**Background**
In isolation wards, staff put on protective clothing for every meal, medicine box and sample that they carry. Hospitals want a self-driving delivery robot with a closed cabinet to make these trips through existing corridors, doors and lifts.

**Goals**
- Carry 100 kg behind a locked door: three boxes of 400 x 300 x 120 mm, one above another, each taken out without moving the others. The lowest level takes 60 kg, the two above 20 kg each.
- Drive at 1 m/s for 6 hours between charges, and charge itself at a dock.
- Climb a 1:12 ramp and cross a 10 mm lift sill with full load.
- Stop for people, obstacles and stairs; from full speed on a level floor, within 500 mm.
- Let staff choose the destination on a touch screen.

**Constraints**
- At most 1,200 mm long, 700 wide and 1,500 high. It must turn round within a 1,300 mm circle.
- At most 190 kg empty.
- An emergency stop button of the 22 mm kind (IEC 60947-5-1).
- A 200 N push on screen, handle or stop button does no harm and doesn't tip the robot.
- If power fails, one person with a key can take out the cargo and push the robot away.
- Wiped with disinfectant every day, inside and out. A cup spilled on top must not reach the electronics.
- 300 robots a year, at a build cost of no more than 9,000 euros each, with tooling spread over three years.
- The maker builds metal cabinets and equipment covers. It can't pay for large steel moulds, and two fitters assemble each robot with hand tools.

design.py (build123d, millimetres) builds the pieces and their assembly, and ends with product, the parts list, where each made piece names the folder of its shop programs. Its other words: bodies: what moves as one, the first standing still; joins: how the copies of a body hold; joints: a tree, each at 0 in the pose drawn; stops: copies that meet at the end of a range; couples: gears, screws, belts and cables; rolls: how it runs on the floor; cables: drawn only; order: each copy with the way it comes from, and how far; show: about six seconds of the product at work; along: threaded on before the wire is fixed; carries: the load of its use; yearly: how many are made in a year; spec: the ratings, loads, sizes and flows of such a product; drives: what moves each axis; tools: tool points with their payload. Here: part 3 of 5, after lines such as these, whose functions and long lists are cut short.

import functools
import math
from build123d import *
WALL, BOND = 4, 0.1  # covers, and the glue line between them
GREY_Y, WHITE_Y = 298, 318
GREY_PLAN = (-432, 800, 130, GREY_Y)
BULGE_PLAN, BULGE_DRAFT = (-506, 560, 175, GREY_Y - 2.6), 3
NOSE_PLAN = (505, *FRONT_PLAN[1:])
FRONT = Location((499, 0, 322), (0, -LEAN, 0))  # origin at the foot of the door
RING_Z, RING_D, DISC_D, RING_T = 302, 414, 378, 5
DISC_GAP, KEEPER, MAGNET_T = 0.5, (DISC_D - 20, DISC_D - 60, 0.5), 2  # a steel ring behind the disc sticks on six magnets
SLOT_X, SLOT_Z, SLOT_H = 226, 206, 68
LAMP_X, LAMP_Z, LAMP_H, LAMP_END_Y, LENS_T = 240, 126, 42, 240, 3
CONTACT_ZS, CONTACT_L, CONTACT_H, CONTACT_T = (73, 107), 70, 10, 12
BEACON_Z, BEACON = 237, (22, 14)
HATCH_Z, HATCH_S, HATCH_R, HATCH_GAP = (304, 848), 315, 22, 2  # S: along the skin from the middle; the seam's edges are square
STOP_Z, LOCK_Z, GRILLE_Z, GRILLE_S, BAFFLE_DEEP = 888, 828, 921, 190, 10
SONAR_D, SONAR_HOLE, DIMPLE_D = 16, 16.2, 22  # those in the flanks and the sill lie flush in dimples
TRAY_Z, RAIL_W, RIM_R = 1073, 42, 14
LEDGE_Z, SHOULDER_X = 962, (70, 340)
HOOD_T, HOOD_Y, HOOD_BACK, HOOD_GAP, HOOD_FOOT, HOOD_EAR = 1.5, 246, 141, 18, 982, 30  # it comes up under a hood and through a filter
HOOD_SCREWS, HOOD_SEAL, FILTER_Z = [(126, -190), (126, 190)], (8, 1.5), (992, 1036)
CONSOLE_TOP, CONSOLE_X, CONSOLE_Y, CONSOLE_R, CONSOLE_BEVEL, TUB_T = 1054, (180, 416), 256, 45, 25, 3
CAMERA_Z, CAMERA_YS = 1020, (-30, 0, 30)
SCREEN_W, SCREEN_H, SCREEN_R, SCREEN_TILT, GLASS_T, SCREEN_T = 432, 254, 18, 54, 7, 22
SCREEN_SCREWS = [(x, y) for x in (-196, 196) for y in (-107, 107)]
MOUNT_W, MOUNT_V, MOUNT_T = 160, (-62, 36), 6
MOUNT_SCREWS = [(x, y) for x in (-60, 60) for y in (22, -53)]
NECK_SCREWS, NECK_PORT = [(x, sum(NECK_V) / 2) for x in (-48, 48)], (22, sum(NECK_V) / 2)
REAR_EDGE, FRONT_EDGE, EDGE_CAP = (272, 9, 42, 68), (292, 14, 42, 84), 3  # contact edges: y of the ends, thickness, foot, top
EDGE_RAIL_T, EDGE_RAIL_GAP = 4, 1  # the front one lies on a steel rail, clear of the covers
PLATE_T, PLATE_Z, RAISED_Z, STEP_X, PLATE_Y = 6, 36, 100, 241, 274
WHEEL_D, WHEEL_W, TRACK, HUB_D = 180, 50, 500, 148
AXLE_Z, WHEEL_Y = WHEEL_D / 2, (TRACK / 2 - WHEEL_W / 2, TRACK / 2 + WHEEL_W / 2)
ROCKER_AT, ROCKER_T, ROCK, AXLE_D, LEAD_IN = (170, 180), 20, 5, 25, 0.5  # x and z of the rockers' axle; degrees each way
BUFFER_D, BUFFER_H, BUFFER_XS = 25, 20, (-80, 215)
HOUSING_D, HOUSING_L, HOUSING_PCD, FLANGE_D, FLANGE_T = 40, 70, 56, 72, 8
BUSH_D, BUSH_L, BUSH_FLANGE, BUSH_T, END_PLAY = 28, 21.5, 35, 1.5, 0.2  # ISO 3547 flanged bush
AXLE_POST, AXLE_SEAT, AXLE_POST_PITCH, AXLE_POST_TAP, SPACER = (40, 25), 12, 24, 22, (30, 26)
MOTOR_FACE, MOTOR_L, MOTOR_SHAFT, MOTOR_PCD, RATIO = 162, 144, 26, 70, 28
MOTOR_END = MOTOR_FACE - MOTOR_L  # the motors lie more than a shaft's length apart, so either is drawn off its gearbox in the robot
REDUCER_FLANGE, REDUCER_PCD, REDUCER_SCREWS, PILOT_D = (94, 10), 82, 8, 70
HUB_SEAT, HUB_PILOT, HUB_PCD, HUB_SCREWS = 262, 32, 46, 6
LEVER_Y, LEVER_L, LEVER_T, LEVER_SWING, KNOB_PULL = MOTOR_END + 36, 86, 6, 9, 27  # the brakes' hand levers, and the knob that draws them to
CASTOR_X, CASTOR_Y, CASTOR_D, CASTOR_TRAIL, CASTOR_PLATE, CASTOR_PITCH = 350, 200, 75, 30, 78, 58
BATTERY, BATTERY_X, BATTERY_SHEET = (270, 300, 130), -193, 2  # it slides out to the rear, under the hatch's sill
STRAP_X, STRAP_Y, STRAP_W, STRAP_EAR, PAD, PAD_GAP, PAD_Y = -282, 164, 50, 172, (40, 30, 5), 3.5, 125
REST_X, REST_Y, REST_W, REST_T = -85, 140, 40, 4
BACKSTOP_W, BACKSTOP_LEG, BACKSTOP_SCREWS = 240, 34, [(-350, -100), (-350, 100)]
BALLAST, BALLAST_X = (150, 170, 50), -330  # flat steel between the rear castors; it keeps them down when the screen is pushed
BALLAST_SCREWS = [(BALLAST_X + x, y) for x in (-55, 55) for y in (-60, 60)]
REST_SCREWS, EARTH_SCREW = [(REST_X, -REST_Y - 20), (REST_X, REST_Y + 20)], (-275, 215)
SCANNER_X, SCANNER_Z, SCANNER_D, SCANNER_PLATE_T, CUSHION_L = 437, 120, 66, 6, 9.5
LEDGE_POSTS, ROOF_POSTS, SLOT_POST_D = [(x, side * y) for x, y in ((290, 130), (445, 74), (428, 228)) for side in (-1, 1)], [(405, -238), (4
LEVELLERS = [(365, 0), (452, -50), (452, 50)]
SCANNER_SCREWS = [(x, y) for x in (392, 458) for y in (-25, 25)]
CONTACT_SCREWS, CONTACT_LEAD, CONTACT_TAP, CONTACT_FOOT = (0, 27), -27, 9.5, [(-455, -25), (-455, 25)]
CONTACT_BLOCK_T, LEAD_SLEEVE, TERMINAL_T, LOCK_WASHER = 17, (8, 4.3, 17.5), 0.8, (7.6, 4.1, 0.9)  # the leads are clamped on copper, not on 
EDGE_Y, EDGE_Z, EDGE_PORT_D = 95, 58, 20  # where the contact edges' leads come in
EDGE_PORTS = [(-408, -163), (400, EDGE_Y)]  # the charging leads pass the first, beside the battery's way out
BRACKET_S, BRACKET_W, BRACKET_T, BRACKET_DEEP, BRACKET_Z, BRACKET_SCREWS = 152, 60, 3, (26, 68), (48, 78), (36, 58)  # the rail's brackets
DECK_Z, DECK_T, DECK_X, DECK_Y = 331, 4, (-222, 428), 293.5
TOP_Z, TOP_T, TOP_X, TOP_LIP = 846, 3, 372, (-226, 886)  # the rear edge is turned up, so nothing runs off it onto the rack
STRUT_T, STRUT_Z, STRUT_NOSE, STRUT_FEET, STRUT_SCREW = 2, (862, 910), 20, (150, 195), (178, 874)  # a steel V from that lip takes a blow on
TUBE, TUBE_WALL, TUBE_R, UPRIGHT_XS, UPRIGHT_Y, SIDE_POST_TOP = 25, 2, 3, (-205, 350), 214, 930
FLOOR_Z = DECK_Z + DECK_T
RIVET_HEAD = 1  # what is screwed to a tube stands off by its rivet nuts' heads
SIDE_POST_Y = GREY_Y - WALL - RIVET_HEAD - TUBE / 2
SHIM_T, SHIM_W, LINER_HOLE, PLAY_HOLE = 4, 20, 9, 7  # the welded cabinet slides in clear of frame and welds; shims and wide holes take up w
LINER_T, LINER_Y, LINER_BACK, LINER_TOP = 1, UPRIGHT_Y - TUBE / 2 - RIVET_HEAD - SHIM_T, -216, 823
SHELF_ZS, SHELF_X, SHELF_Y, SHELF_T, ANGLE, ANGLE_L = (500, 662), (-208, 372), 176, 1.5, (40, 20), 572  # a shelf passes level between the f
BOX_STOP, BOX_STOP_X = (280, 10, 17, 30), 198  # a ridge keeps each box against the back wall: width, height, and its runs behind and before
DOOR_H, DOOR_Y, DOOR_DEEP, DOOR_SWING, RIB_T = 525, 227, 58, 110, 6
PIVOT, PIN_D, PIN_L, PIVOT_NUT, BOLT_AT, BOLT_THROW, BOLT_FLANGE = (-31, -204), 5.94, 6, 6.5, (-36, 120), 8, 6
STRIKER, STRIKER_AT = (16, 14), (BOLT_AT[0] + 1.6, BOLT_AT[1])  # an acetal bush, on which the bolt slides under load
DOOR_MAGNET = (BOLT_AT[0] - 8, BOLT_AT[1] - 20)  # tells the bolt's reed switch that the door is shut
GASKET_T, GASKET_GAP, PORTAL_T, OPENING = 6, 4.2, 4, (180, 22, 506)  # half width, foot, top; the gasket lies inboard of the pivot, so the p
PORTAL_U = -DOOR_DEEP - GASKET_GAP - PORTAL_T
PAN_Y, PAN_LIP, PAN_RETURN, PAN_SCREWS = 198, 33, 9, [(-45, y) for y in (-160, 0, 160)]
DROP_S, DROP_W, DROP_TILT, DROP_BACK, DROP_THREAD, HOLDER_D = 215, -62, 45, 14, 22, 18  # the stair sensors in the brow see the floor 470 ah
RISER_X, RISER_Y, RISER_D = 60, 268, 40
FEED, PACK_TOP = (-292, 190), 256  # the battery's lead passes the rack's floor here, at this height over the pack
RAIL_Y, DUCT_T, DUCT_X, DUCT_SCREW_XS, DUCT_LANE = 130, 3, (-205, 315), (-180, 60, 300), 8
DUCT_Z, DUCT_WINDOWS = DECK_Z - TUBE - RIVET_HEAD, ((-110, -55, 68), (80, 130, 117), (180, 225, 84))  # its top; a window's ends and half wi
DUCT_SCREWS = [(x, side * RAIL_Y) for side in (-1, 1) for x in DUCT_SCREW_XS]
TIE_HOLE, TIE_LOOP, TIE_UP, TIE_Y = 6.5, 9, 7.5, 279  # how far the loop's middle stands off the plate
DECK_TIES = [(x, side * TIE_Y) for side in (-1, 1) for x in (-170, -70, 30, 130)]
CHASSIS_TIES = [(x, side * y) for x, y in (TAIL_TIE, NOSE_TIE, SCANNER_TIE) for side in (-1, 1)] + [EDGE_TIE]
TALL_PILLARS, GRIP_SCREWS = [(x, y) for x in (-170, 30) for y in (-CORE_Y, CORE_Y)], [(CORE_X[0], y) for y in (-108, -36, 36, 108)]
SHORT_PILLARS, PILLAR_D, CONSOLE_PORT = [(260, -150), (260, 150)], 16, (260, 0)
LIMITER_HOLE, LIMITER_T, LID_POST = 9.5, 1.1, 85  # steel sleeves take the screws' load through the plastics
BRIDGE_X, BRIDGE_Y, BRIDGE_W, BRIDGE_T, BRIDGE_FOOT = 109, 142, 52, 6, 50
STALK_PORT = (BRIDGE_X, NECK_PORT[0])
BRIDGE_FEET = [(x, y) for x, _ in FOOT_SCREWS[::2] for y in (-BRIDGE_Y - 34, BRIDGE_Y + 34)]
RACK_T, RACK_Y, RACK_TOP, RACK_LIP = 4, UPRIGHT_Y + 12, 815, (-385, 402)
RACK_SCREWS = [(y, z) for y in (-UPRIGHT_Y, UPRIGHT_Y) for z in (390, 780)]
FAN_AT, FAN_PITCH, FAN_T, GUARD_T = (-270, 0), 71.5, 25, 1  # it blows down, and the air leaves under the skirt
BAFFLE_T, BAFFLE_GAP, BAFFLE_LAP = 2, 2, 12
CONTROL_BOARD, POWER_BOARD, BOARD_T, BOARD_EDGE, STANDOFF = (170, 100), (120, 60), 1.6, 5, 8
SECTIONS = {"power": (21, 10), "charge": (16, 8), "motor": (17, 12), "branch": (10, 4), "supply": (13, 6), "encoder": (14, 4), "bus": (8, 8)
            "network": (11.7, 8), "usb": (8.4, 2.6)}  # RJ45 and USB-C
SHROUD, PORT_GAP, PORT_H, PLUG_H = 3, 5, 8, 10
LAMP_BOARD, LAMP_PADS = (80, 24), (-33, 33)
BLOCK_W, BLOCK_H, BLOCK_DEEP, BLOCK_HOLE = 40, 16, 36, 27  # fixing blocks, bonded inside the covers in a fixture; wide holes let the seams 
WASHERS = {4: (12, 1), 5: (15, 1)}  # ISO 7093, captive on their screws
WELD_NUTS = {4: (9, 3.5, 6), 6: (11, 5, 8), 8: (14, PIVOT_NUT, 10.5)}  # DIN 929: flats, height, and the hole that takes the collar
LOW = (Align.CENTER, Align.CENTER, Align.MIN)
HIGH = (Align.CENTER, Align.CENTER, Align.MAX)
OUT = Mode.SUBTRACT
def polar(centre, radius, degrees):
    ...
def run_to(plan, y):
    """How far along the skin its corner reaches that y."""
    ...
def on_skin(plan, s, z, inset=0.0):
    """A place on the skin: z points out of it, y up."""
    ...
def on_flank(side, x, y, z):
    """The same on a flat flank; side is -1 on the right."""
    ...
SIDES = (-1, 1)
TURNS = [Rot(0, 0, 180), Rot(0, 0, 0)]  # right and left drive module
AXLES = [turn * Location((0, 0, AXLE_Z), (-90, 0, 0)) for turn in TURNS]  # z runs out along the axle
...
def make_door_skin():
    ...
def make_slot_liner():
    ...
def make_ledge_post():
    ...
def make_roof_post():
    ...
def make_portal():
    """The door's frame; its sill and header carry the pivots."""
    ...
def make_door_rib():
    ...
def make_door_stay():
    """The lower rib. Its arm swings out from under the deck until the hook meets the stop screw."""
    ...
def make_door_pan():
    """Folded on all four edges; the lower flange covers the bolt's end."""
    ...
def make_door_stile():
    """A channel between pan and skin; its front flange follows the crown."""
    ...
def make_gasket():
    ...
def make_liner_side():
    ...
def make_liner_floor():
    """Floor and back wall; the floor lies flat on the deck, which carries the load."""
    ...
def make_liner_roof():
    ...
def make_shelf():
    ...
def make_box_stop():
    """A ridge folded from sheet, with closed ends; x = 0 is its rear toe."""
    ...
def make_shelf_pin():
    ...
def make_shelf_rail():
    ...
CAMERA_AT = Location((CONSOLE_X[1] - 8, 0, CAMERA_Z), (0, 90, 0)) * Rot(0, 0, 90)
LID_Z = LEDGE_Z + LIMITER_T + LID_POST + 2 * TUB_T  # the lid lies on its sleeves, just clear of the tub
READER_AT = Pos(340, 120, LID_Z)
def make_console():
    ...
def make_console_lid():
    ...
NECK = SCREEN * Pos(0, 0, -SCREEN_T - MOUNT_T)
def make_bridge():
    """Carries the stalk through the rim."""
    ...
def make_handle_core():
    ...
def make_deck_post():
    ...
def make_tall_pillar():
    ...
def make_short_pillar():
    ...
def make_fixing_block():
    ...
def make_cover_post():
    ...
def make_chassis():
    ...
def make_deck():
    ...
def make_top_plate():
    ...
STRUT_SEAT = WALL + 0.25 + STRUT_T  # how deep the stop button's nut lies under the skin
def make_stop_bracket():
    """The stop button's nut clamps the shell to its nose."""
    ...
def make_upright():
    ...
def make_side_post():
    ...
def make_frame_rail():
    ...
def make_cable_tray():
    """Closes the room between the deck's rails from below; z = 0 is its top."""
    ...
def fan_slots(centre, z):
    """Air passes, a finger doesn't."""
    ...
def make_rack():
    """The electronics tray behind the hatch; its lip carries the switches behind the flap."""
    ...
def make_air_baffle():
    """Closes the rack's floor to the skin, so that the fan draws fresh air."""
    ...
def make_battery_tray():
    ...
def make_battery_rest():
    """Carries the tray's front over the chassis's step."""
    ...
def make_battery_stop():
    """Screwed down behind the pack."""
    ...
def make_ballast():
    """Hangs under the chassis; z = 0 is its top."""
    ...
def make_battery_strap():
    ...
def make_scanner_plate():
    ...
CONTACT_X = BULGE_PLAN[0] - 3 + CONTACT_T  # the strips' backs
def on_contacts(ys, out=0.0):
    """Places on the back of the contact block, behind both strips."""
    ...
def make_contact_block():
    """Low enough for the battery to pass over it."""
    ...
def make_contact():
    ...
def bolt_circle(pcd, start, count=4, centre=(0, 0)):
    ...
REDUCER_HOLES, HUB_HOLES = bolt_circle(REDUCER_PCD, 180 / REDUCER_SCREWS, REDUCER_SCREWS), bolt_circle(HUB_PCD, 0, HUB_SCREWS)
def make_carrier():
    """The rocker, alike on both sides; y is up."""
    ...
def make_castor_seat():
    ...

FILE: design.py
HOUSING_FIT, FLANGE_Y = HOUSING_D - 0.03, (ROCKER_Y[0] - FLANGE_T, ROCKER_Y[0])
HOUSING_OUTER_END = [(HOUSING_FIT - 2, HOUSING_Y[1]), (HOUSING_FIT, HOUSING_Y[1] - 1), (HOUSING_FIT, FLANGE_Y[1]), (FLANGE_D - 1, FLANGE_Y[1]), (FLANGE_D, FLANGE_Y[1] - LEAD_IN)]
HOUSING_INNER_END = [(HOUSING_D - 2, HOUSING_Y[0]), (HOUSING_D, HOUSING_Y[0] + 1), (HOUSING_D, FLANGE_Y[0]), (FLANGE_D - 1, FLANGE_Y[0]), (FLANGE_D, FLANGE_Y[0] + LEAD_IN)]
HOUSING_BORE = [(BUSH_D + 2, HOUSING_Y[0]), (BUSH_D, HOUSING_Y[0] + 1), (BUSH_D, HOUSING_Y[1] - 1), (BUSH_D + 2, HOUSING_Y[1])]


def make_housing():
    """The rocker's hub; both bushes sit in one bore."""
    with BuildPart() as housing:
        add(spun(HOUSING_OUTER_END + HOUSING_INNER_END[::-1] + HOUSING_BORE))
        add(bores(6.6, bolt_circle(HOUSING_PCD, 45)), mode=OUT)
    return housing.part


def make_axle_post():
    """Stands between chassis and deck; z points out, from its inner face, and y down."""
    wide, thick = AXLE_POST
    top, foot = ROCKER_AT[1] - DECK_Z, ROCKER_AT[1] - PLATE_TOP
    with BuildPart() as post:
        add(block(-wide / 2, wide / 2, top, foot, 0, thick))
        add(spun([(0, 0), (AXLE_D + 2 * LEAD_IN, 0), (AXLE_D, LEAD_IN), (AXLE_D, AXLE_SEAT), (0, AXLE_SEAT)]), mode=OUT)
        add(piercings(6, [Location((s * AXLE_POST_PITCH / 2, y, thick / 2), (90, 0, 0)) for s in SIDES for y in (top, foot)], AXLE_POST_TAP), mode=OUT)
    return post.part


SPACER_END = HOUSING_Y[0] - BUSH_T - END_PLAY


def make_axle_spacer():
    return sleeve(*SPACER, -SPACER_END, SPACER_END)


HUB_DISH, HUB_RECESS = 136, (128, 4)
HUB_INSIDE = [(HUB_DISH, WHEEL_Y[0]), (HUB_DISH, HUB_SEAT), (HUB_PILOT + 2 * LEAD_IN, HUB_SEAT), (HUB_PILOT, HUB_SEAT + LEAD_IN)]
HUB_FACE = [(HUB_RECESS[0], WHEEL_Y[1]), (HUB_RECESS[0], WHEEL_Y[1] - HUB_RECESS[1]), (HUB_PILOT, WHEEL_Y[1] - HUB_RECESS[1])]


def make_hub():
    """Dished over the reducer, whose bearings lie in the middle of the tread."""
    with BuildPart() as hub:
        add(spun([*HUB_INSIDE, *HUB_FACE[::-1], (HUB_D, WHEEL_Y[1]), (HUB_D, WHEEL_Y[0])]))
        add(bores(6.6, HUB_HOLES), mode=OUT)
    return hub.part


def make_tread():
    with BuildPart() as tread:
        add(sleeve(WHEEL_D, HUB_D, *WHEEL_Y))
        fillet(tread.edges().filter_by(GeomType.CIRCLE).group_by(SortBy.RADIUS)[-1], 4)
    return tread.part


def bare_board(size):
    with BuildPart() as board:
        with BuildSketch():
            Rectangle(*size)
            with Locations(board_holes(size)):
                Circle(3.2 / 2, mode=OUT)
        extrude(amount=BOARD_T)
    return board.part


def make_control_board():
    return bare_board(CONTROL_BOARD)


def make_power_board():
    return bare_board(POWER_BOARD)


def make_lamp_board():
    with BuildPart() as board:
        Box(*LAMP_BOARD, BOARD_T, align=LOW)
    return board.part


# ======== Bought parts, to their outer sizes
@functools.cache
def make_screw(kind, d, length):
    head, high = {"cap": (1.5 * d + 1, d), "button": (1.9 * d if d < 6 else 1.75 * d, 0.55 * d)}[kind]
    with BuildPart() as screw:
        Cylinder(head / 2, high, align=LOW)
        if kind != "cap":
            fillet(screw.edges().group_by(Axis.Z)[-1], 0.8 * high)
        with BuildSketch(Plane.XY.offset(high)):
            RegularPolygon((0.4 if kind == "cap" else 0.3) * d, 6, major_radius=False)
        extrude(amount=-0.55 * high, mode=OUT)
        Cylinder(d / 2, length, align=HIGH)
    return screw.part


@functools.cache
def make_washer_screw(d, length):
    """A button head screw with a captive large washer; z = 0 is the washer's underside."""
    wide, thick = WASHERS[d]
    with BuildPart() as screw:
        add([make_screw("button", d, length).moved(Pos(0, 0, thick)), turned((wide, 0, thick))])
    return screw.part


def make_grip_bolt():
    """Its wide, thin head lies almost flush in the tray."""
    with BuildPart() as bolt:
        add(spun([(0, 1.6), (14, 1.6), (17, 0.6), (17, 0), (6, 0), (6, -40), (0, -40)]))
        with BuildSketch(Plane.XY.offset(1.6)):
            RegularPolygon(2, 6, major_radius=False)
        extrude(amount=-3, mode=OUT)
    return bolt.part


@functools.cache
def make_sunk_screw(d, length):
    with BuildPart() as screw:
        add(spun([(0, 0), (2.24 * d, 0), (d, -0.62 * d), (d, -length), (0, -length)]))
        with BuildSketch():
            RegularPolygon(0.32 * d, 6, major_radius=False)
        extrude(amount=-0.45 * d, mode=OUT)
    return screw.part


@functools.cache
def make_hexagon(flats, bore, length):
    with BuildPart() as nut:
        with BuildSketch():
            RegularPolygon(flats / 2, 6, major_radius=False)
            Circle(bore / 2, mode=OUT)
        extrude(amount=length)
    return nut.part


def make_weld_nut(thread):
    flats, high, hole = WELD_NUTS[thread]
    with BuildPart() as nut:
        add([make_hexagon(flats, thread, high), sleeve(hole - 0.1, thread, -thread / 8, 0)])
    return nut.part


def make_standoff(thread, flats, length, stud):
    with BuildPart() as standoff:
        add(make_hexagon(flats, thread, length))
        add(turned((thread, -stud, 1)))
    return standoff.part


def make_pivot_screw():
    thread = PIVOT_NUT + PORTAL_T
    with BuildPart() as screw:
        add(make_hexagon(10, 0.1, 5))
        add(turned((8, -thread, 4), (PIN_D, -thread - PIN_L, 0)))
    return screw.part


def make_lock_nut(thread):
    flats, high, collar, top = {6: (10, 5.2, 9.4, 7), 8: (13, 6.8, 12.2, 9.2)}[thread]
    with BuildPart() as nut:
        add([make_hexagon(flats, thread, high), sleeve(collar, thread, high, top)])
    return nut.part


FLANGED_BUSH_BORE = 6  # shaft diameter
FLANGED_BUSH_OD = 8  # housing bore
FLANGED_BUSH_L = 6  # length in all, flange included
FLANGED_BUSH_FLANGE = 12  # flange diameter
FLANGED_BUSH_T = 1  # flange thickness
FLANGED_BUSH_CH = 0.5  # length of the lead-in outside


def make_flanged_bush_bush():
    with BuildPart() as bush:
        with Locations((0, 0, FLANGED_BUSH_T - FLANGED_BUSH_L)):
            Cylinder(FLANGED_BUSH_OD / 2, FLANGED_BUSH_L, align=(Align.CENTER, Align.CENTER, Align.MIN))
        chamfer(bush.edges().filter_by(GeomType.CIRCLE).sort_by(Axis.Z)[0], FLANGED_BUSH_CH, FLANGED_BUSH_CH * math.tan(math.radians(30)), reference=bush.faces().filter_by(GeomType.CYLINDER)[0])
        Cylinder(FLANGED_BUSH_FLANGE / 2, FLANGED_BUSH_T, align=(Align.CENTER, Align.CENTER, Align.MIN))
        Cylinder(FLANGED_BUSH_BORE / 2, 3 * FLANGED_BUSH_L, mode=Mode.SUBTRACT)
        rims = bush.edges().filter_by(GeomType.CIRCLE)
        chamfer(rims.group_by(Axis.Z)[-1].sort_by(SortBy.RADIUS)[0], 0.3 * FLANGED_BUSH_T)
        fillet(rims.group_by(Axis.Z)[-1].sort_by(SortBy.RADIUS)[-1], 0.2 * FLANGED_BUSH_T)
    return bush.part


def make_guide_bush():
    with BuildPart() as bush:
        add(spun([(AXLE_D + 0.02, BUSH_T), (BUSH_FLANGE, BUSH_T), (BUSH_FLANGE, 0), (BUSH_D, 0), (BUSH_D, BUSH_T - BUSH_L + 0.6), (BUSH_D - 0.5, BUSH_T - BUSH_L), (AXLE_D + 0.02, BUSH_T - BUSH_L)]))
    return bush.part


def make_rocker_axle():
    end = AXLE_POST_Y + AXLE_SEAT - END_PLAY
    with BuildPart() as axle:
        add(turned((AXLE_D - 0.03, -end, end)))
        chamfer(axle.edges().filter_by(GeomType.CIRCLE), 1)
    return axle.part


CLAMP_L, HUB_CLAMP_Y = 13, MOTOR_FACE + 4
CLAMP_SCREW = Location((12, -4, CLAMP_L / 2), (90, 0, 0))


def make_collar(bore):
    """A slit ring that one M4 screw draws shut."""
    with BuildPart() as collar:
        add(sleeve(34, bore, 0, CLAMP_L))
        add(block(0, 20, -0.6, 0.6, 0, CLAMP_L), mode=OUT)
        add(turned((7.5, 0, 20), (4.4, -4, 0), (4, -25, -4)).moved(CLAMP_SCREW), mode=OUT)
    return collar.part


def port_section(kind):
    """One cut corner keys the plug; USB-C goes in either way."""
    wide, thick = SECTIONS[kind]
    with BuildSketch() as section:
        if kind == "usb":
            SlotOverall(wide, thick)
        else:
            Rectangle(wide, thick)
            chamfer(section.vertices().sort_by_distance((wide, thick, 0))[0], thick / 4)
    return section.sketch


@functools.cache
def socket(kind):
    with BuildPart() as shroud:
        with Locations((0, 0, -SHROUD)):
            Box(*(size + SHROUD for size in SECTIONS[kind]), PORT_H + SHROUD, align=LOW)
        extrude(port_section(kind), amount=PORT_H, dir=(0, 0, 1), mode=OUT)
    return shroud.part


def sockets(*ports):
    return [socket(kind).moved(floor) for kind, floor in ports]


def make_plug(kind):
    with BuildPart() as plug:
        extrude(port_section(kind), amount=PORT_H, dir=(0, 0, 1))
        with BuildSketch(Plane.XY.offset(PORT_H)):
            RectangleRounded(*(size + SHROUD for size in SECTIONS[kind]), 2)
        extrude(amount=PLUG_H)
    return plug.part


def make_terminal():
    """Its barrel points along -y."""
    with BuildPart() as terminal:
        add([turned((8.5, 0, TERMINAL_T)), block(-2.5, 2.5, -10, 0, 0, TERMINAL_T)])
        add(turned((5.5, 9, 17)).moved(Location((0, 0, 2.75), (90, 0, 0))))
        add(bores(4.3, [(0, 0)]), mode=OUT)
    return terminal.part


REDUCER_NOSE, REDUCER_STAGE = HUB_SEAT - 12, MOTOR_FACE + 30


def make_reducer_case():
    flange, thick = REDUCER_FLANGE
    with BuildPart() as case:
        with BuildSketch(Plane.XY.offset(MOTOR_FACE)):
            RectangleRounded(60, 60, 4)
        extrude(amount=12)
        add(turned((60, MOTOR_FACE + 12, ROCKER_Y[0] - thick), (flange, ROCKER_Y[0] - thick, ROCKER_Y[0]), (PILOT_D - 0.03, ROCKER_Y[0], ROCKER_Y[1]), (PILOT_D - 2, ROCKER_Y[1], REDUCER_NOSE)))
        add(turned((50, MOTOR_FACE, MOTOR_FACE + 4), (38, MOTOR_FACE, MOTOR_FACE + 18), (26.1, MOTOR_FACE, REDUCER_STAGE), (42.1, REDUCER_STAGE, REDUCER_NOSE)), mode=OUT)
        add(bores(5, REDUCER_HOLES, ROCKER_Y[0] - thick) + bores(5, bolt_circle(MOTOR_PCD, 45), 0, MOTOR_FACE + 12), mode=OUT)
        add(piercings(8, [Pos(0, 0, HUB_CLAMP_Y) * CLAMP_SCREW * Pos(0, 0, 20)]), mode=OUT)  # the key reaches the clamp here
    return case.part


def make_reducer_output():
    """Planet carrier and wheel flange in one."""
    with BuildPart() as output:
        add(turned((42, REDUCER_STAGE + 0.1, HUB_SEAT), (60, REDUCER_NOSE + 0.2, HUB_SEAT), (HUB_PILOT - 0.03, HUB_SEAT, HUB_SEAT + 8)))
        add(bores(6, HUB_HOLES, HUB_SEAT - 10), mode=OUT)
    return output.part


def make_reducer_input():
    with BuildPart() as sun:
        add(make_collar(14).moved(Pos(0, 0, HUB_CLAMP_Y)))
        add(sleeve(26, 14, HUB_CLAMP_Y + CLAMP_L, REDUCER_STAGE - 0.1))
    return sun.part


BRAKE_Y = (MOTOR_END + 22, MOTOR_END + 66)


def make_motor_stator():
    with BuildPart() as stator:
        with BuildSketch(Plane.XY.offset(MOTOR_FACE - 7)):
            RectangleRounded(60, 60, 4)
        extrude(amount=7)
        with BuildSketch(Plane.XY.offset(BRAKE_Y[1])) as frame:
            Rectangle(60, 60)
            chamfer(frame.vertices(), 18)
        extrude(amount=MOTOR_FACE - 7 - BRAKE_Y[1])
        add(turned((50, MOTOR_FACE, MOTOR_FACE + 3)))
        add(sockets(MOTOR_PORTS["stator"]))
        add(turned((31, BRAKE_Y[1] + 8, MOTOR_FACE - 12), (14.1, 0, MOTOR_FACE + 3)), mode=OUT)
        add(bores(5.5, bolt_circle(MOTOR_PCD, 45)), mode=OUT)
    return stator.part


def make_motor_rotor():
    return turned((14, MOTOR_END + 6, MOTOR_FACE + MOTOR_SHAFT), (30, BRAKE_Y[1] + 8.2, MOTOR_FACE - 12.2))


LEVER_PINS = [Location((side * 30, 0, LEVER_Y), (0, 90, 0)) for side in SIDES]


def make_motor_brake():
    with BuildPart() as brake:
        add([sleeve(58, 14.2, *BRAKE_Y), *sockets(MOTOR_PORTS["brake"])])
        add(piercings(4.1, LEVER_PINS, 5), mode=OUT)
    return brake.part


def make_brake_lever():
    """A fork on the brake; tilted, it draws the armature off the disc."""
    with BuildPart() as lever:
        with BuildSketch(Plane.XY.offset(LEVER_Y - LEVER_T / 2)):
            Circle(32.5)
            with Locations((0, 6)):
                Rectangle(80, 80, align=(Align.CENTER, Align.MAX), mode=Mode.INTERSECT)
            with Locations((0, -LEVER_L / 2)):
                SlotCenterToCenter(LEVER_L, 12, rotation=90)
            Circle(30.2, mode=OUT)
            with Locations((0, -LEVER_L)):
                Circle(1.25, mode=OUT)
        extrude(amount=LEVER_T)
        add(piercings(3.9, LEVER_PINS, 4))
    return lever.part


def make_motor_encoder():
    with BuildPart() as encoder:
        add(turned((56, MOTOR_END, BRAKE_Y[0])))
        add(sockets(MOTOR_PORTS["encoder"]))
        add(turned((14.2, MOTOR_END + 5, BRAKE_Y[0])), mode=OUT)
    return encoder.part


def make_castor_plate():
    with BuildPart() as plate:
        with BuildSketch():
            RectangleRounded(CASTOR_PLATE, CASTOR_PLATE, 8)
            with GridLocations(CASTOR_PITCH, CASTOR_PITCH, 2, 2):
                Circle(4.5, mode=OUT)
        extrude(amount=-4)
        add(turned((56, -15, -4), (12, -26, -15), (20, -29, -26)))
    return plate.part


def make_castor_fork():
    axle = (-CASTOR_TRAIL, CASTOR_D / 2 - RAISED_Z)
    with BuildPart() as fork:
        add(turned((56, -23, -15.05)))
        with BuildSketch(Plane.XZ):
            Polygon((-27, -23), (axle[0] - 12, axle[1]), (axle[0], axle[1] - 12), (axle[0] + 12, axle[1] - 4), (22, -34), (22, -23), align=None)
        extrude(amount=12, both=True)
        add(turned((12.1, -26, -15), (20.2, -29.2, -25.95)), mode=OUT)
        add(piercings(10.1, [Location((axle[0], 0, axle[1]), (90, 0, 0))]), mode=OUT)
    return fork.part


def make_castor_wheels():
    with BuildPart() as wheels:
        add([turned((CASTOR_D, -32, -12.2)), turned((CASTOR_D, 12.2, 32))])
        fillet(wheels.edges().filter_by(GeomType.CIRCLE), 3)
        add(turned((10, -33, 33)))
    return wheels.part


def make_box_unit(size, fins=False, screwed=True):
    """A cased unit with two screw lugs and rows of sockets on top."""
    length, width, high, rows = size
    with BuildPart() as unit:
        Box(length, width, high - PORT_H, align=LOW)
        fillet(unit.edges().filter_by(Axis.Z), 1.5)
        if screwed:
            with BuildSketch():
                RectangleRounded(length + 4 * LUG, min(width - 4, 30), 3)
                with GridLocations(length + 2 * LUG, 0, 2, 1):
                    Circle(4.5 / 2, mode=OUT)
            extrude(amount=LUG_T)
        if fins:
            with BuildSketch(Plane.XY.offset(high - PORT_H)):
                with GridLocations(8, 0, length // 8 - 1, 1):
                    Rectangle(2, width - 6)
                with Locations([(0, y) for y in rows]):
                    Rectangle(length, 28, mode=OUT)
            extrude(amount=PORT_H)
        add(sockets(*unit_ports(size).values()))
    return unit.part


def make_battery():
    with BuildPart() as battery:
        Box(*BATTERY, align=LOW)
        fillet(battery.edges(), 4)
        add(sockets(*BATTERY_PORTS.values()))
    return battery.part


def make_scanner_body():
    floor = SLOT_Z - SLOT_H / 2 + 2
    with BuildPart() as body:
        with BuildSketch(Plane.XY.offset(SCANNER_Z)):
            with Locations((SCANNER_X - 12, 0)):
                RectangleRounded(94, 70, 8)
        extrude(amount=floor - SCANNER_Z)
        add(block(SCANNER_X - 59, SCANNER_X - SCANNER_D / 2 - 1, -26, 26, floor, floor + 60))
        add(sockets(*SCANNER_PORTS.values()))
        add(bores(4, SCANNER_SCREWS, SCANNER_Z, SCANNER_Z + 10), mode=OUT)
    return body.part


def make_sonar():
    with BuildPart() as sonar:
        add(turned((SONAR_D, -14, 0.2), (SONAR_D + 4, 0.2, 1.4)))
        add(sleeve(SONAR_D - 2, SONAR_D - 5, 0.6, 2), mode=OUT)
    return sonar.part


def make_speaker():
    with BuildPart() as speaker:
        add(spun([(0, -8), (20, -8), (58, -2), (58, 0), (66, 0), (66, -3), (36, -16), (40, -16), (40, -28), (0, -28)]))
    return speaker.part


def make_stop_body():
    with BuildPart() as body:
        add(turned((29.5, 0, 9), (22, -13, 0)))
        add(turned((18.2, -3, 9)), mode=OUT)
    return body.part


def make_stop_head():
    with BuildPart() as head:
        add(turned((40, 14, 31)))
        fillet(head.edges().group_by(Axis.Z)[-1], 7)
        add(turned((18, 2, 14)))
    return head.part


def make_lock_barrel():
    with BuildPart() as barrel:
        add(turned((19, -12, 0)))
        add(block(-8, 8, -10, 10, -12, 0), mode=Mode.INTERSECT)
        add(turned((23, 0, 2.5)))
        add(turned((13.1, -12, 3)), mode=OUT)
    return barrel.part


def make_lock_plug():
    with BuildPart() as plug:
        add(turned((13, -12.1, 2.6), (16, 2.6, 3.2)))
        add(block(-3, 3, -3, 3, -14.1, 0))
        add(block(-1, 1, -4, 4, -6, 4), mode=OUT)
    return plug.part


def make_lock_cam():
    grip = WALL + 0.8
    with BuildPart() as cam:
        add([turned((17, -14.1, -12.1)), block(-7, 7, 0, 17, -14.1, -12.1), block(-7, 7, 15, 17, -14.1, -grip), block(-7, 7, 15, 30, -grip - 2, -grip)])
        add(block(-3, 3, -3, 3, -15, 0), mode=OUT)
    return cam.part


BOLT_HOLES = [(0, y - BOLT_AT[1]) for _, y in BOLT_SCREWS]


def make_bolt_case():
    with BuildPart() as case:
        add([block(-14, 14, -13, 13, -48, 0), block(-14, 14, -26, 26, -BOLT_FLANGE, 0)])
        add(turned((10.1, -30, 0)), mode=OUT)
        add(bores(4, BOLT_HOLES), mode=OUT)
    return case.part


def make_bolt():
    """Square-ended, so nothing in the slit under the door can cam it down. It stays drawn until the door is shut."""
    with BuildPart() as bolt:
        add(turned((10, BOLT_THROW - 30, 10.5)))
        chamfer(bolt.edges().group_by(Axis.Z)[-1], 1)
    return bolt.part


def make_safety_edge(plan, size, off=0):
    y, proud, z0, z1 = size
    with BuildPart() as edge:
        add(strip(plan, -proud - off - BOND, proud, -run_to(plan, y), run_to(plan, y), z0, z1))
        outer = edge.edges().filter_by(GeomType.CIRCLE).filter_by(lambda e: min(abs(e.radius - r - proud - off - BOND) for r in plan[1:3]) < 0.01)
        chamfer(outer, proud / 2.5)
    return edge.part


def make_edge_cap(size):
    """Closes an end of a contact edge; z points out of the skin."""
    _, proud, z0, z1 = size
    with BuildPart() as cap:
        Box(EDGE_CAP, z1 - z0, proud, align=LOW)
        fillet(cap.edges().filter_by(Axis.X).group_by(Axis.Z)[-1], proud / 2)
    return cap.part


def edge_ends(plan, size, off=0):
    y, _, z0, z1 = size
    return [on_skin(plan, side * run_to(plan, y), (z0 + z1) / 2, -off - BOND) * Pos(math.copysign(EDGE_CAP / 2 + BOND, side * plan[0]), 0) for side in SIDES]


def make_beacon():
    with BuildPart() as beacon:
        with BuildSketch():
            RectangleRounded(BEACON[0] - 2 * BOND, BEACON[1] - 2 * BOND, 4)
        extrude(amount=-22)
    return beacon.part


def make_display():
    with BuildPart() as display:
        with BuildSketch():
            RectangleRounded(SCREEN_W, SCREEN_H, SCREEN_R)
        extrude(amount=BOND - GLASS_T)
        fillet(display.edges().group_by(Axis.Z)[-1], 2)
        with BuildSketch(Plane.XY.offset(BOND - GLASS_T)):
            RectangleRounded(SCREEN_W - 28, SCREEN_H - 28, 6)
        extrude(amount=GLASS_T + TUB_T - SCREEN_T - BOND)
        add(bores(3, SCREEN_SCREWS, -SCREEN_T, -10) + bores(4, MOUNT_SCREWS, -SCREEN_T, -10), mode=OUT)
        extrude(port_section("usb").moved(DISPLAY_PORT), amount=PORT_H, dir=(0, 0, -1), mode=OUT)
    return display.part


def make_camera():
    with BuildPart() as camera:
        add(block(-48, 48, -13, 13, -25, 0))
        with Locations([(y, 0) for y in CAMERA_YS]):
            Cylinder(6.9, 6, align=LOW)
    return camera.part


def make_fan():
    with BuildPart() as fan:
        with BuildSketch():
            RectangleRounded(80, 80, 4)
            Circle(38, mode=OUT)
            Circle(17)
            with PolarLocations(27, 7):
                Rectangle(24, 9, rotation=15)
            with GridLocations(FAN_PITCH, FAN_PITCH, 2, 2):
                Circle(4.3 / 2, mode=OUT)
        extrude(amount=FAN_T)
    return fan.part


def make_fan_guard():
    with BuildPart() as guard:
        with BuildSketch():
            RectangleRounded(80, 80, 4)
            add(fan_slots((0, 0), 0), mode=OUT)
            with GridLocations(FAN_PITCH, FAN_PITCH, 2, 2):
                Circle(4.5 / 2, mode=OUT)
        extrude(amount=GUARD_T)
    return guard.part


def make_panel_switch():
    return turned((18, 0, 2), (12, 2, 2.5), (16, -15, 0), (14, -28, -15))


def make_release_knob():
    return turned((20, 8, 14), (8, 2, 8), (18, 0, 2), (16, -15, 0), (8, -28, -15))


def make_brake_bush():
    with BuildPart() as bush:
        add(turned((12, 2, 16), (18, 0, 2), (16, -15, 0), (10, -28, -15)))
        add(turned((6.1, -28, 16)), mode=OUT)
    return bush.part


def make_brake_knob():
    with BuildPart() as knob:
        add(turned((18, 24, 32), (10, 16, 24), (6, -25, 16)))
        fillet(knob.edges().filter_by(GeomType.CIRCLE).group_by(SortBy.RADIUS)[-1], 2)
    return knob.part


def make_charge_socket():
    """GX16, two poles, with touch-proof contacts."""
    with BuildPart() as inlet:
        add(turned((18, 0, 2), (15, 2, 7), (16, -15, 0), (13, -22, -15)))
        add(turned((12.4, -3, 7)), mode=OUT)
    return inlet.part


def make_shim():
    with BuildPart() as shim:
        with BuildSketch():
            RectangleRounded(SHIM_W, SHIM_W, 2)
            with Locations((0, -SHIM_W / 2)):
                SlotCenterToCenter(SHIM_W, 5.5, rotation=90, mode=OUT)
        extrude(amount=SHIM_T)
    return shim.part


def make_grommet(hole, thick):
    with BuildPart() as grommet:
        add([sleeve(hole + 4, hole - 6, -2, 0), sleeve(hole, hole - 6, 0, thick), sleeve(hole + 4, hole - 6, thick, thick + 2)])
    return grommet.part


def make_limiter(length):
    with BuildPart() as limiter:
        add([sleeve(9, 6.4, -length, 0), sleeve(18, 6.4, 0, LIMITER_T)])
    return limiter.part


def make_rivet_nut(thread):
    """As set; z = 0 is the top of its head."""
    with BuildPart() as nut:
        add([sleeve(thread + 5, thread + 0.6, -RIVET_HEAD, 0), sleeve(thread + 2, thread + 0.6, -thread, 0), sleeve(thread + 2, thread, -2 * thread - 0.5, -thread)])
    return nut.part


def make_cable_bush(length):
    with BuildPart() as bush:
        add([sleeve(EDGE_PORT_D, EDGE_PORT_D - 4, 0, length), sleeve(EDGE_PORT_D + 4, EDGE_PORT_D - 4, length, length + 2)])
    return bush.part


def make_cable_tie(thick):
    """As drawn shut; z = 0 is the plate, and the leads run along x. The split stem's barbs catch behind the plate."""
    stem, catch = TIE_HOLE - 0.2, -thick - 0.1
    with BuildPart() as tie:
        add(spun([(0, 2.5), (12, 2.5), (12, 0), (stem, 0), (stem, catch), (TIE_HOLE + 0.8, catch), (stem - 1, catch - 3), (0, catch - 3)]))
        add(block(-1.6, 1.6, -TIE_HOLE, TIE_HOLE, catch - 3, 0), mode=OUT)
        add(sleeve(TIE_LOOP + 2.4, TIE_LOOP, -2.4, 2.4).moved(Location((0, 0, TIE_UP), (0, 90, 0))))
    return tie.part


def copies(places, part):
    return [place * part for place in places]


def at_z(spots, z, down=False):
    """Upright places; down: turned over, as a screw that goes in from below."""
    return [Location((x, y, z), (180 * down, 0, 0)) for x, y in spots]


def on_axles(*places):
    return [axle * place for axle in AXLES for place in places]


def on_pivots(*places):
    return [pivot * place for pivot in PIVOTS for place in places]


def plugged(kind):
    return copies([floor for plug, floor in PORTS.values() if plug == kind], make_plug(kind))


if __name__ == "__main__":
    here = Location()
    button4 = lambda length: make_screw("button", 4, length)
    ring_seats = [on_flank(side, 0, WHITE_Y - RING_T, RING_Z) for side in SIDES]
    ring_screws = [on_flank(side, 0, WHITE_Y - RING_T, z) for side in SIDES for z in RING_SCREW_ZS]
    castors = at_z(CASTORS, RAISED_Z)
    edge_off = EDGE_RAIL_GAP + EDGE_RAIL_T
    lead_stack = LEAD_SLEEVE[2] - CONTACT_BLOCK_T
    assembly = Compound(children=[
        here * make_chassis(),  # Chassis-1
        *copies(castors, make_castor_plate()),  # Castor plate
        *copies(castors, make_castor_fork()),  # Castor fork
        *copies([c * Location((-CASTOR_TRAIL, 0, CASTOR_D / 2 - RAISED_Z), (90, 0, 0)) for c in castors], make_castor_wheels()),  # Castor wheels
        *copies(at_z(CASTOR_BOLTS, RAISED_TOP), make_screw("button", 8, 20)),  # Castor bolt
        *copies(at_z(CASTOR_BOLTS, RAISED_Z - 4, True), make_lock_nut(8)),  # Castor nut
        *copies(at_z(POSTS, PLATE_TOP), make_deck_post()),  # Deck post
        *copies(at_z(POSTS, PLATE_Z, True) + at_z(POSTS, FLOOR_Z), make_screw("button", 8, 20)),  # Post screw
        *copies(at_z(BUFFERS, PLATE_TOP), turned((BUFFER_D, 0, BUFFER_H), (6, -PLATE_T, 0))),  # Bump stop
        *copies(on_pivots(Pos(0, 0, AXLE_POST_Y)), make_axle_post()),  # Axle post
        *copies(at_z(AXLE_POST_SCREWS, PLATE_Z, True) + at_z(AXLE_POST_SCREWS, FLOOR_Z), make_screw("button", 6, 20)),  # Axle post screw
        PIVOTS[1] * make_rocker_axle(),  # Rocker axle-1
        PIVOTS[1] * make_axle_spacer(),  # Axle spacer-1
        *copies([Location((0, side * CASTOR_Y + ROCKER_T / 2, 0), (90, 0, 0)) for side in SIDES], make_carrier()),  # Carrier
        *copies(PIVOTS, make_housing()),  # Bearing housing
        *copies(on_pivots(*at_z([(0, 0)], HOUSING_Y[0], True), Pos(0, 0, HOUSING_Y[1])), make_guide_bush()),  # Guide bush
        *copies(on_pivots(*at_z(bolt_circle(HOUSING_PCD, 45), FLANGE_Y[0], True)), make_screw("cap", 6, 20)),  # Housing screw
        *copies([Pos(CASTOR_X, side * CASTOR_Y, RAISED_Z) for side in SIDES], make_castor_seat()),  # Castor seat
        *copies(at_z([(CASTOR_X + x, side * CASTOR_Y) for side in SIDES for x in SEAT_XS], RAISED_Z, True), make_sunk_screw(6, 20)),  # Seat screw
        *copies(AXLES, make_reducer_case()),  # Reducer case

        *copies(AXLES, make_reducer_output()),  # Reducer output
        *copies(AXLES, make_reducer_input()),  # Reducer input
        *copies(on_axles(*at_z(REDUCER_HOLES, ROCKER_Y[1])), make_screw("cap", 5, 30)),  # Reducer screw
        *copies(on_axles(Pos(0, 0, HUB_CLAMP_Y) * CLAMP_SCREW), make_screw("cap", 4, 12)),  # Clamp screw
        *copies(AXLES, make_motor_stator()),  # Motor stator
        *copies(AXLES, make_motor_rotor()),  # Motor rotor
        *copies(AXLES, make_motor_brake()),  # Motor brake
        *copies(AXLES, make_brake_lever()),  # Brake lever
        *copies(AXLES, make_motor_encoder()),  # Motor encoder
        *copies(on_axles(*at_z(bolt_circle(MOTOR_PCD, 45), MOTOR_FACE - 7, True)), make_screw("cap", 5, 16)),  # Motor screw
        *copies(AXLES, make_hub()),  # Hub
        *copies(AXLES, make_tread()),  # Tread
        *copies(on_axles(*at_z(HUB_HOLES, WHEEL_Y[1] - HUB_RECESS[1])), make_screw("button", 6, 16)),  # Hub screw
        Pos(BATTERY_X, 0, RAISED_TOP) * make_battery_tray(),  # Battery tray-1
        here * make_battery_rest(),  # Battery rest-1
        here * make_battery_stop(),  # Battery stop-1
        Pos(BALLAST_X, 0, RAISED_Z) * make_ballast(),  # Ballast-1
        *copies(at_z(BALLAST_SCREWS, RAISED_Z - BALLAST[2], True), make_screw("cap", 6, 55)),  # Ballast screw
        BATTERY_AT * make_battery(),  # Battery-1
        Pos(STRAP_X - BATTERY_X) * BATTERY_AT * make_battery_strap(),  # Battery strap-1
        *copies([Pos(STRAP_X - BATTERY_X, side * PAD_Y, BATTERY[2] + PAD_GAP) * BATTERY_AT for side in SIDES], block(-PAD[0] / 2, PAD[0] / 2, -PAD[1] / 2, PAD[1] / 2, -PAD[2], 0)),  # Strap pad
        *copies(at_z(STRAP_SCREWS, RAISED_TOP + 2 * BATTERY_SHEET) + at_z(REST_SCREWS, PLATE_TOP + REST_T) + at_z(BACKSTOP_SCREWS, RAISED_TOP + REST_T), make_screw("cap", 6, 10)),  # Strap screw
        Pos(*EARTH_SCREW, RAISED_TOP) * make_screw("button", 5, 6),  # Earth screw-1
        *copies(DRIVERS, make_box_unit(DRIVER, True)),  # Servo driver
        *copies(CONTACTORS, make_box_unit(CONTACTOR)),  # Contactor
        GUARD_AT * make_box_unit(GUARD, True),  # Bus guard-1
        *copies(COVER_SOCKETS, make_box_unit(COVER_SOCKET, screwed=False)),  # Cover socket
        FUSE_AT * make_box_unit(FUSE),  # Fuse box-1
        *copies(BASE_LUGS + RACK_LUGS, button4(6)),  # Unit screw
        *copies(TOP_LUGS, button4(10)),  # Computer screw
        *plugged("signal"),  # Plug
        *plugged("power"),  # Power plug
        *plugged("charge"),  # Charge plug
        *plugged("motor"),  # Motor plug
        *plugged("branch"),  # Branch plug
        *plugged("supply"),  # Supply plug
        *plugged("encoder"),  # Encoder plug
        *plugged("bus"),  # Bus plug
        *plugged("network"),  # Network plug
        *plugged("usb"),  # USB plug
        Pos(0, 0, SCANNER_Z - SCANNER_PLATE_T) * make_scanner_plate(),  # Scanner plate-1
        here * make_scanner_body(),  # Scanner body-1
        Pos(SCANNER_X, 0, SLOT_Z - SLOT_H / 2 + 2) * turned((SCANNER_D, 0, 60)),  # Scanner window-1
        *copies(at_z(SCANNER_SCREWS, SCANNER_Z - SCANNER_PLATE_T, True), button4(12)),  # Scanner screw
        *copies(at_z(LEVELLERS, RAISED_TOP), sleeve(14, 5.5, 0, CUSHION_L)),  # Levelling cushion
        *copies(at_z(LEVELLERS, RAISED_Z, True), make_screw("cap", 5, 20)),  # Levelling screw
        *copies(DROP_SENSORS, turned((12, -DROP_THREAD, 0), (17, 0, 22))),  # Drop sensor
        *copies([FRONT * place * BEAM for place in BROW_DROPS], make_sensor_holder()),  # Sensor holder
        here * make_contact_block(),  # Contact block-1
        *copies([Location((CONTACT_X, 0, z), (0, 90, 90)) for z in CONTACT_ZS], make_contact()),  # Charging strip
        *copies(on_contacts(CONTACT_SCREWS), make_washer_screw(4, 25)),  # Strip screw
        *copies(on_contacts([CONTACT_LEAD], -CONTACT_BLOCK_T), sleeve(*LEAD_SLEEVE[:2], 0, LEAD_SLEEVE[2])),  # Lead sleeve
        *copies(on_contacts([CONTACT_LEAD], lead_stack), make_terminal()),  # Ring terminal
        *copies(on_contacts([CONTACT_LEAD], lead_stack + TERMINAL_T), sleeve(*LOCK_WASHER[:2], 0, LOCK_WASHER[2])),  # Lock washer
        *copies(on_contacts([CONTACT_LEAD], lead_stack + TERMINAL_T + LOCK_WASHER[2]), make_screw("cap", 4, 25)),  # Terminal screw
        *copies(at_z(CONTACT_FOOT, RAISED_Z - 14, True), button4(20)),  # Contact block screw
        *copies(LEDGE_POST_ENDS, make_ledge_post()),  # Ledge post
        *copies(ROOF_POST_ENDS, make_roof_post()),  # Roof post
        *copies(at_z(LEDGE_POSTS, RAISED_Z, True) + at_z(ROOF_POSTS, FLOOR_Z), make_washer_screw(4, 12)),  # Slot screw
        here * make_slot_liner(),  # Slot liner-1
        here * make_deck(),  # Deck-1
        here * make_top_plate(),  # Top plate-1
        *copies(at_z(BRIDGE_FEET, TOP_Z, True), make_weld_nut(6)),  # Bridge nut
        *copies(at_z(COMPUTER_FEET, TOP_Z, True), make_weld_nut(4)),  # Computer nut
        *copies(at_z([(x, side * UPRIGHT_Y) for x in UPRIGHT_XS for side in SIDES], FLOOR_Z), make_upright()),  # Upright
        *copies([turn * Pos(0, SIDE_POST_Y, FLOOR_Z) for turn in TURNS], make_side_post()),  # Side post
        *copies([Location((x, side * y, z - TUBE / 2), (0, 90, 0)) for x, y, z in ((UPRIGHT_XS[0], RAIL_Y, DECK_Z), (UPRIGHT_XS[0] + TUBE / 2, UPRIGHT_Y + TUBE - 7, TOP_Z)) for side in SIDES], make_frame_rail()),  # Frame rail
        Pos(0, 0, DUCT_Z) * make_cable_tray(),  # Cable tray-1
        *copies(at_z(DUCT_SCREWS, DUCT_Z - DUCT_T, True), make_washer_screw(4, 12)),  # Tray screw
        *copies(at_z(CHASSIS_TIES, RAISED_TOP), make_cable_tie(PLATE_T)),  # Cable tie
        *copies(at_z(DECK_TIES, DECK_Z, True), make_cable_tie(DECK_T)),  # Deck tie
        *copies(RIVET_NUTS[5], make_rivet_nut(5)),  # Rivet nut M5
        *copies(RIVET_NUTS[4], make_rivet_nut(4)),  # Rivet nut M4
        *copies(at_z(RISERS, DECK_Z) + at_z(TRUNKS + [FEED], RACK_FLOOR - RACK_T), make_grommet(RISER_D, DECK_T)),  # Grommet
        *copies(at_z(RISERS, TOP_Z), make_grommet(RISER_D, TOP_T)),  # Top grommet
        *copies(at_z(EDGE_PORTS, RAISED_Z) + at_z([STALK_PORT], TRAY_Z - WALL, True) + at_z([STALK_PORT], TRAY_Z), make_cable_bush(PLATE_T)),  # Cable bush
        NECK * Location((*NECK_PORT, MOUNT_T), (180, 0, 0)) * make_cable_bush(MOUNT_T + 1.5 * WALL),  # Neck bush-1
        here * make_liner_floor(),  # Liner floor-1
        here * make_liner_roof(),  # Liner roof-1
        *copies([Location((0, y, 0), (90, 0, 0)) for y in (LINER_T - LINER_Y, LINER_Y)], make_liner_side()),  # Liner side
        *copies([Pos(sum(UPRIGHT_XS) / 2, 0, z) * turn * Location((0, LINER_Y - LINER_T, 0), (180, 0, 0)) for z in SHELF_ZS for turn in TURNS], make_shelf_rail()),  # Shelf rail
        *copies(SHIMS, make_shim()),  # Liner shim
        *copies(SHELF_SCREWS, make_washer_screw(5, 20)),  # Shelf screw
        *copies([Pos(BOX_STOP_X, 0, z) for z in [FLOOR_Z + LINER_T] + [shelf + SHELF_T for shelf in SHELF_ZS]], make_box_stop()),  # Box stop
        *copies([Pos(0, 0, z) for z in SHELF_ZS], make_shelf()),  # Shelf
        *copies([place for z in SHELF_ZS for place in at_z(SHELF_PINS, z, True)], make_shelf_pin()),  # Shelf pin
        FRONT * make_portal(),  # Portal-1
        FRONT * Location((PORTAL_U + PORTAL_T, 0, sum(OPENING[1:]) / 2), (0, 90, 90)) * make_gasket(),  # Door gasket-1
        FRONT * make_door_skin(),  # Door skin-1
        FRONT * make_door_stay(),  # Door stay-1
        FRONT * Pos(0, 0, DOOR_H - RIB_T) * make_door_rib(),  # Door rib-1
        FRONT * make_door_pan(),  # Door pan-1
        *copies([FRONT * Location((0, 0, DOOR_H / 2), (turn, 0, 0)) for turn in (180, 0)], make_door_stile()),  # Door stile
        FRONT * Pos(*STRIKER_AT) * sleeve(*STRIKER, 0, RIB_T),  # Striker bush-1
        FRONT * Pos(*DOOR_MAGNET) * turned((8, 0, 3)),  # Door magnet-1
        *copies([FRONT * p for p in at_z(PAN_SCREWS, RIB_T + LINER_T) + at_z(PAN_SCREWS, DOOR_H - RIB_T - LINER_T, True)], button4(6)),  # Pan screw
        *copies([FRONT * p for p in at_z([PIVOT], 0, True) + at_z([PIVOT], DOOR_H)], make_flanged_bush_bush()),  # Pivot bush
        *copies(PIVOT_NUTS, make_weld_nut(8)),  # Pivot nut
        *copies([p * Pos(0, 0, PIVOT_NUT) for p in PIVOT_NUTS], make_pivot_screw()),  # Pivot screw
        FRONT * Pos(*BOLT_AT, SILL_W) * make_bolt_case(),  # Bolt case-1
        FRONT * Pos(*BOLT_AT, SILL_W) * make_bolt(),  # Bolt-1
        *copies([FRONT * p for p in at_z(SILL_SCREWS[:2], SILL_W + PORTAL_T)], make_sunk_screw(4, 10)),  # Bolt screw
        *copies([FRONT * p for p in at_z(SILL_SCREWS[2:], SILL_W + PORTAL_T)], make_sunk_screw(4, 12)),  # Brow screw
        FRONT * make_brow(),  # Brow-1
        FRONT * make_lintel(),  # Lintel-1
        *copies([place for place, _ in BLOCKS] + [FRONT * p for p in PORTAL_BLOCKS], make_fixing_block()),  # Fixing block
        *copies(COVER_POST_ENDS, make_cover_post()),  # Cover post
        *copies(INSERTS, sleeve(5, 4, -8, 0)),  # Block insert
        *copies([place * Pos(0, 0, LINER_T) for place in COVER_POST_ENDS], make_washer_screw(4, 8)),  # Liner screw
        *copies([place * IN_BLOCK * Pos(0, 0, t) for place, t in BLOCKS], make_washer_screw(4, 12)),  # Block screw
        *copies([FRONT * p * IN_BLOCK * Location((0, 0, -BLOCK_H), (180, 0, 0)) for p in LINTEL_BLOCKS], button4(20)),  # Portal screw
        here * make_rack(),  # Rack-1
        Pos(0, 0, RACK_FLOOR - RACK_T - BOND - BAFFLE_T) * make_air_baffle(),  # Air baffle-1
        *copies([RACK * Pos(*at) for at in RACK_SCREWS], make_screw("button", 5, 16)),  # Rack screw
        COMPUTER_AT * make_box_unit(COMPUTER, True),  # Navigation computer-1
        CONVERTER_24_AT * make_box_unit(CONVERTER_24, True),  # Converter 24 V-1
        CONVERTER_12_AT * make_box_unit(CONVERTER_12, True),  # Converter 12 V-1
        RELAY_AT * make_box_unit(RELAY),  # Safety relay-1
        TILT_AT * make_box_unit(TILT),  # Tilt sensor-1
        SCREEN_PC_AT * make_box_unit(SCREEN_PC, True),  # Screen computer-1
        CONTROL_AT * make_control_board(),  # Control board-1
        POWER_AT * make_power_board(),  # Power board-1
        *copies([p * Pos(0, 0, -STANDOFF) for p in BOARD_SCREWS], make_standoff(3, 5.5, STANDOFF, 4)),  # Board standoff
        *copies([p * Pos(0, 0, BOARD_T) for p in BOARD_SCREWS], make_screw("button", 3, 6)),  # Board screw
        Pos(*FAN_AT, RACK_FLOOR) * make_fan(),  # Fan-1
        Pos(*FAN_AT, RACK_FLOOR + FAN_T) * make_fan_guard(),  # Fan guard-1
        *copies(at_z(FAN_SCREWS, RACK_FLOOR + FAN_T + GUARD_T), button4(30)),  # Fan screw
        SWITCHES[0] * make_panel_switch(),  # Main switch-1
        SWITCHES[1] * make_panel_switch(),  # Reset button-1
        SWITCHES[2] * make_brake_bush(),  # Brake release-1
        SWITCHES[2] * make_brake_knob(),  # Brake knob-1
        SWITCHES[3] * make_charge_socket(),  # Charge socket-1
        SWITCHES[4] * make_release_knob(),  # Release knob-1
        *copies([p * Pos(0, 0, -RACK_T - 3) for p in SWITCHES], make_hexagon(19, 16, 3)),  # Switch nut
        *copies(at_z(TALL_PILLARS, BAY_Z), make_tall_pillar()),  # Tall pillar
        *copies(at_z(SHORT_PILLARS, BAY_Z), make_short_pillar()),  # Short pillar
        *copies(at_z(TALL_PILLARS + SHORT_PILLARS, TOP_Z, True), make_screw("button", 6, 16)),  # Pillar screw
        here * make_bridge(),  # Bridge-1
        *copies(at_z(BRIDGE_FEET, BAY_Z + BRIDGE_T), make_screw("button", 6, 16)),  # Bridge screw
        Pos(0, 0, TRAY_Z - WALL - TUBE / 2) * make_handle_core(),  # Handle core-1
        *copies(LAMP_BOARDS, make_lamp_board()),  # Lamp board
        here * make_rear_bumper(),  # Rear bumper-1
        here * make_rear_lens(),  # Rear lens-1
        here * make_safety_edge(BULGE_PLAN, REAR_EDGE),  # Rear edge-1
        *copies(edge_ends(BULGE_PLAN, REAR_EDGE), make_edge_cap(REAR_EDGE)),  # Rear edge cap
        on_skin(GREY_PLAN, 0, BEACON_Z, -1) * make_beacon(),  # Docking beacon-1
        here * make_grey_shell(),  # Grey shell-1
        here * make_hatch_sill(),  # Hatch sill-1
        here * make_bumper_lap(),  # Bumper lap-1
        *copies(SHELL_SCREWS, button4(16)),  # Shell screw
        *copies([Location((0, 0, z), (turn, 0, 0)) for z in (HATCH_Z[0] - 6, HATCH_Z[1] + 6) for turn in (0, 180)], make_hatch_lap()),  # Hatch lap
        here * make_hatch(),  # Hatch-1
        here * make_pull_back(),  # Pull back-1
        *copies(BEZELS, make_sonar_bezel()),  # Sonar bezel
        here * make_flap_frame(),  # Flap frame-1
        here * make_flap(),  # Flap-1
        *copies(FLAP_MAGNETS, sleeve(7, 3.2, 0, 0.5)),  # Flap keeper
        *copies([p * Pos(0, 0, 0.5) for p in FLAP_MAGNETS], turned((8, 0, 3))),  # Flap magnet
        LOCK_AT * make_lock_barrel(),  # Lock barrel-1
        LOCK_AT * make_lock_plug(),  # Lock plug-1
        LOCK_AT * make_lock_cam(),  # Lock cam-1
        LOCK_AT * Pos(0, 0, -WALL - 3.1) * make_hexagon(22, 19, 3),  # Lock nut-1
        STOP_AT * make_stop_body(),  # Stop button body-1
        STOP_AT * make_stop_head(),  # Stop button head-1
        STOP_AT * block(-15, 15, -19, 19, -47, -13),  # Stop button contacts-1
        STOP_AT * sleeve(29, 22, -STRUT_SEAT - 6, -STRUT_SEAT),  # Stop button nut-1
        here * make_stop_bracket(),  # Stop bracket-1
        *copies([p * Pos(0, 0, STRUT_T) for p in STRUT_SCREWS], make_screw("button", 6, 12)),  # Stop bracket screw
        *copies([p * Location((0, 0, -TOP_T), (180, 0, 0)) for p in STRUT_SCREWS], make_weld_nut(6)),  # Lip nut
        *copies([g * turn for g, turn in zip(GRILLES, TURNS)], make_speaker_baffle()),  # Speaker baffle
        *copies([g * Pos(0, 0, -BAFFLE_DEEP) for g in GRILLES], make_speaker()),  # Speaker
        *copies(SONAR_PLACES, make_sonar()),  # Sonar
        here * make_front_bumper(),  # Front bumper-1
        here * make_right_frame(),  # Right frame-1
        here * make_left_frame(),  # Left frame-1
        *copies([Location((0, 0, LAMP_Z), (turn, 0, 0)) for turn in (180, 0)], make_front_lens()),  # Front lens
        here * make_edge_rail(),  # Edge rail-1
        *copies(BRACKETS, make_edge_bracket()),  # Edge bracket
        *copies(at_z(BRACKET_HOLES, RAISED_Z - BRACKET_T, True), make_screw("button", 6, 10)),  # Bracket screw
        here * make_safety_edge(NOSE_PLAN, FRONT_EDGE, edge_off),  # Front edge-1
        *copies(edge_ends(NOSE_PLAN, FRONT_EDGE, edge_off), make_edge_cap(FRONT_EDGE)),  # Front edge cap
        *copies([p * Pos(0, 0, -WALL - 15) for p in ring_screws], make_standoff(4, 7, 15, 8)),  # Frame standoff
        *copies(ring_screws, button4(12)),  # Frame screw
        *copies([p * Pos(0, 0, -WALL - BOND) for p in ring_seats], sleeve(RING_D - 8, DISC_D - 14, -2, 0)),  # Ring lamp
        *copies([p * Pos(0, 0, BOND) for p in ring_seats], make_light_ring()),  # Light ring

        *copies([p * Pos(*polar((0, 0), sum(KEEPER[:2]) / 4, angle)) for p in ring_seats for angle in range(0, 360, 60)], turned((15, 0, MAGNET_T))),  # Disc magnet
        *copies([p * Pos(0, 0, MAGNET_T) for p in ring_seats], make_disc_keeper()),  # Disc keeper
        *copies([p * Pos(0, 0, MAGNET_T + KEEPER[2]) for p in ring_seats], make_disc()),  # Disc
        here * make_rim(),  # Top rim-1
        *copies(at_z(TALL_PILLARS, TRAY_Z), make_limiter(WALL + TUBE - TUBE_WALL)),  # Rim sleeve
        *copies(at_z(TALL_PILLARS, TRAY_Z + LIMITER_T), make_screw("button", 6, 40)),  # Rim screw
        *copies(at_z(GRIP_SCREWS, TRAY_Z), sleeve(9, 6.4, TUBE_WALL - TUBE - WALL, 0)),  # Grip sleeve
        *copies(at_z(GRIP_SCREWS, TRAY_Z), make_grip_bolt()),  # Grip bolt
        *copies(at_z(GRIP_SCREWS, TRAY_Z - WALL - TUBE, True), make_lock_nut(6)),  # Rim nut
        here * make_vent_hood(),  # Vent hood-1
        here * block(HOOD_BACK, HOOD_BACK + HOOD_SEAL[0], -HOOD_Y, HOOD_Y, HOOD_Z - HOOD_SEAL[1], HOOD_Z),  # Hood seal-1
        here * make_air_filter(),  # Air filter-1
        *copies(at_z(HOOD_SCREWS, HOOD_Z + HOOD_T), make_washer_screw(4, 12)),  # Hood screw
        here * make_console(),  # Console-1
        *copies(at_z(SHORT_PILLARS, LEDGE_Z + TUB_T) + at_z(SHORT_PILLARS, LID_Z + WALL), make_limiter(WALL + TUB_T)),  # Console sleeve
        *copies(at_z(SHORT_PILLARS, LEDGE_Z + TUB_T + LIMITER_T), make_standoff(6, 10, LID_POST, 14)),  # Console standoff
        *copies(at_z(SHORT_PILLARS, LID_Z + WALL + LIMITER_T), make_screw("button", 6, 16)),  # Lid screw
        CAMERA_AT * make_camera(),  # Depth camera-1
        Pos(0, 0, LID_Z) * make_console_lid(),  # Console lid-1
        READER_AT * turned((70, -12, 0)),  # Card reader-1
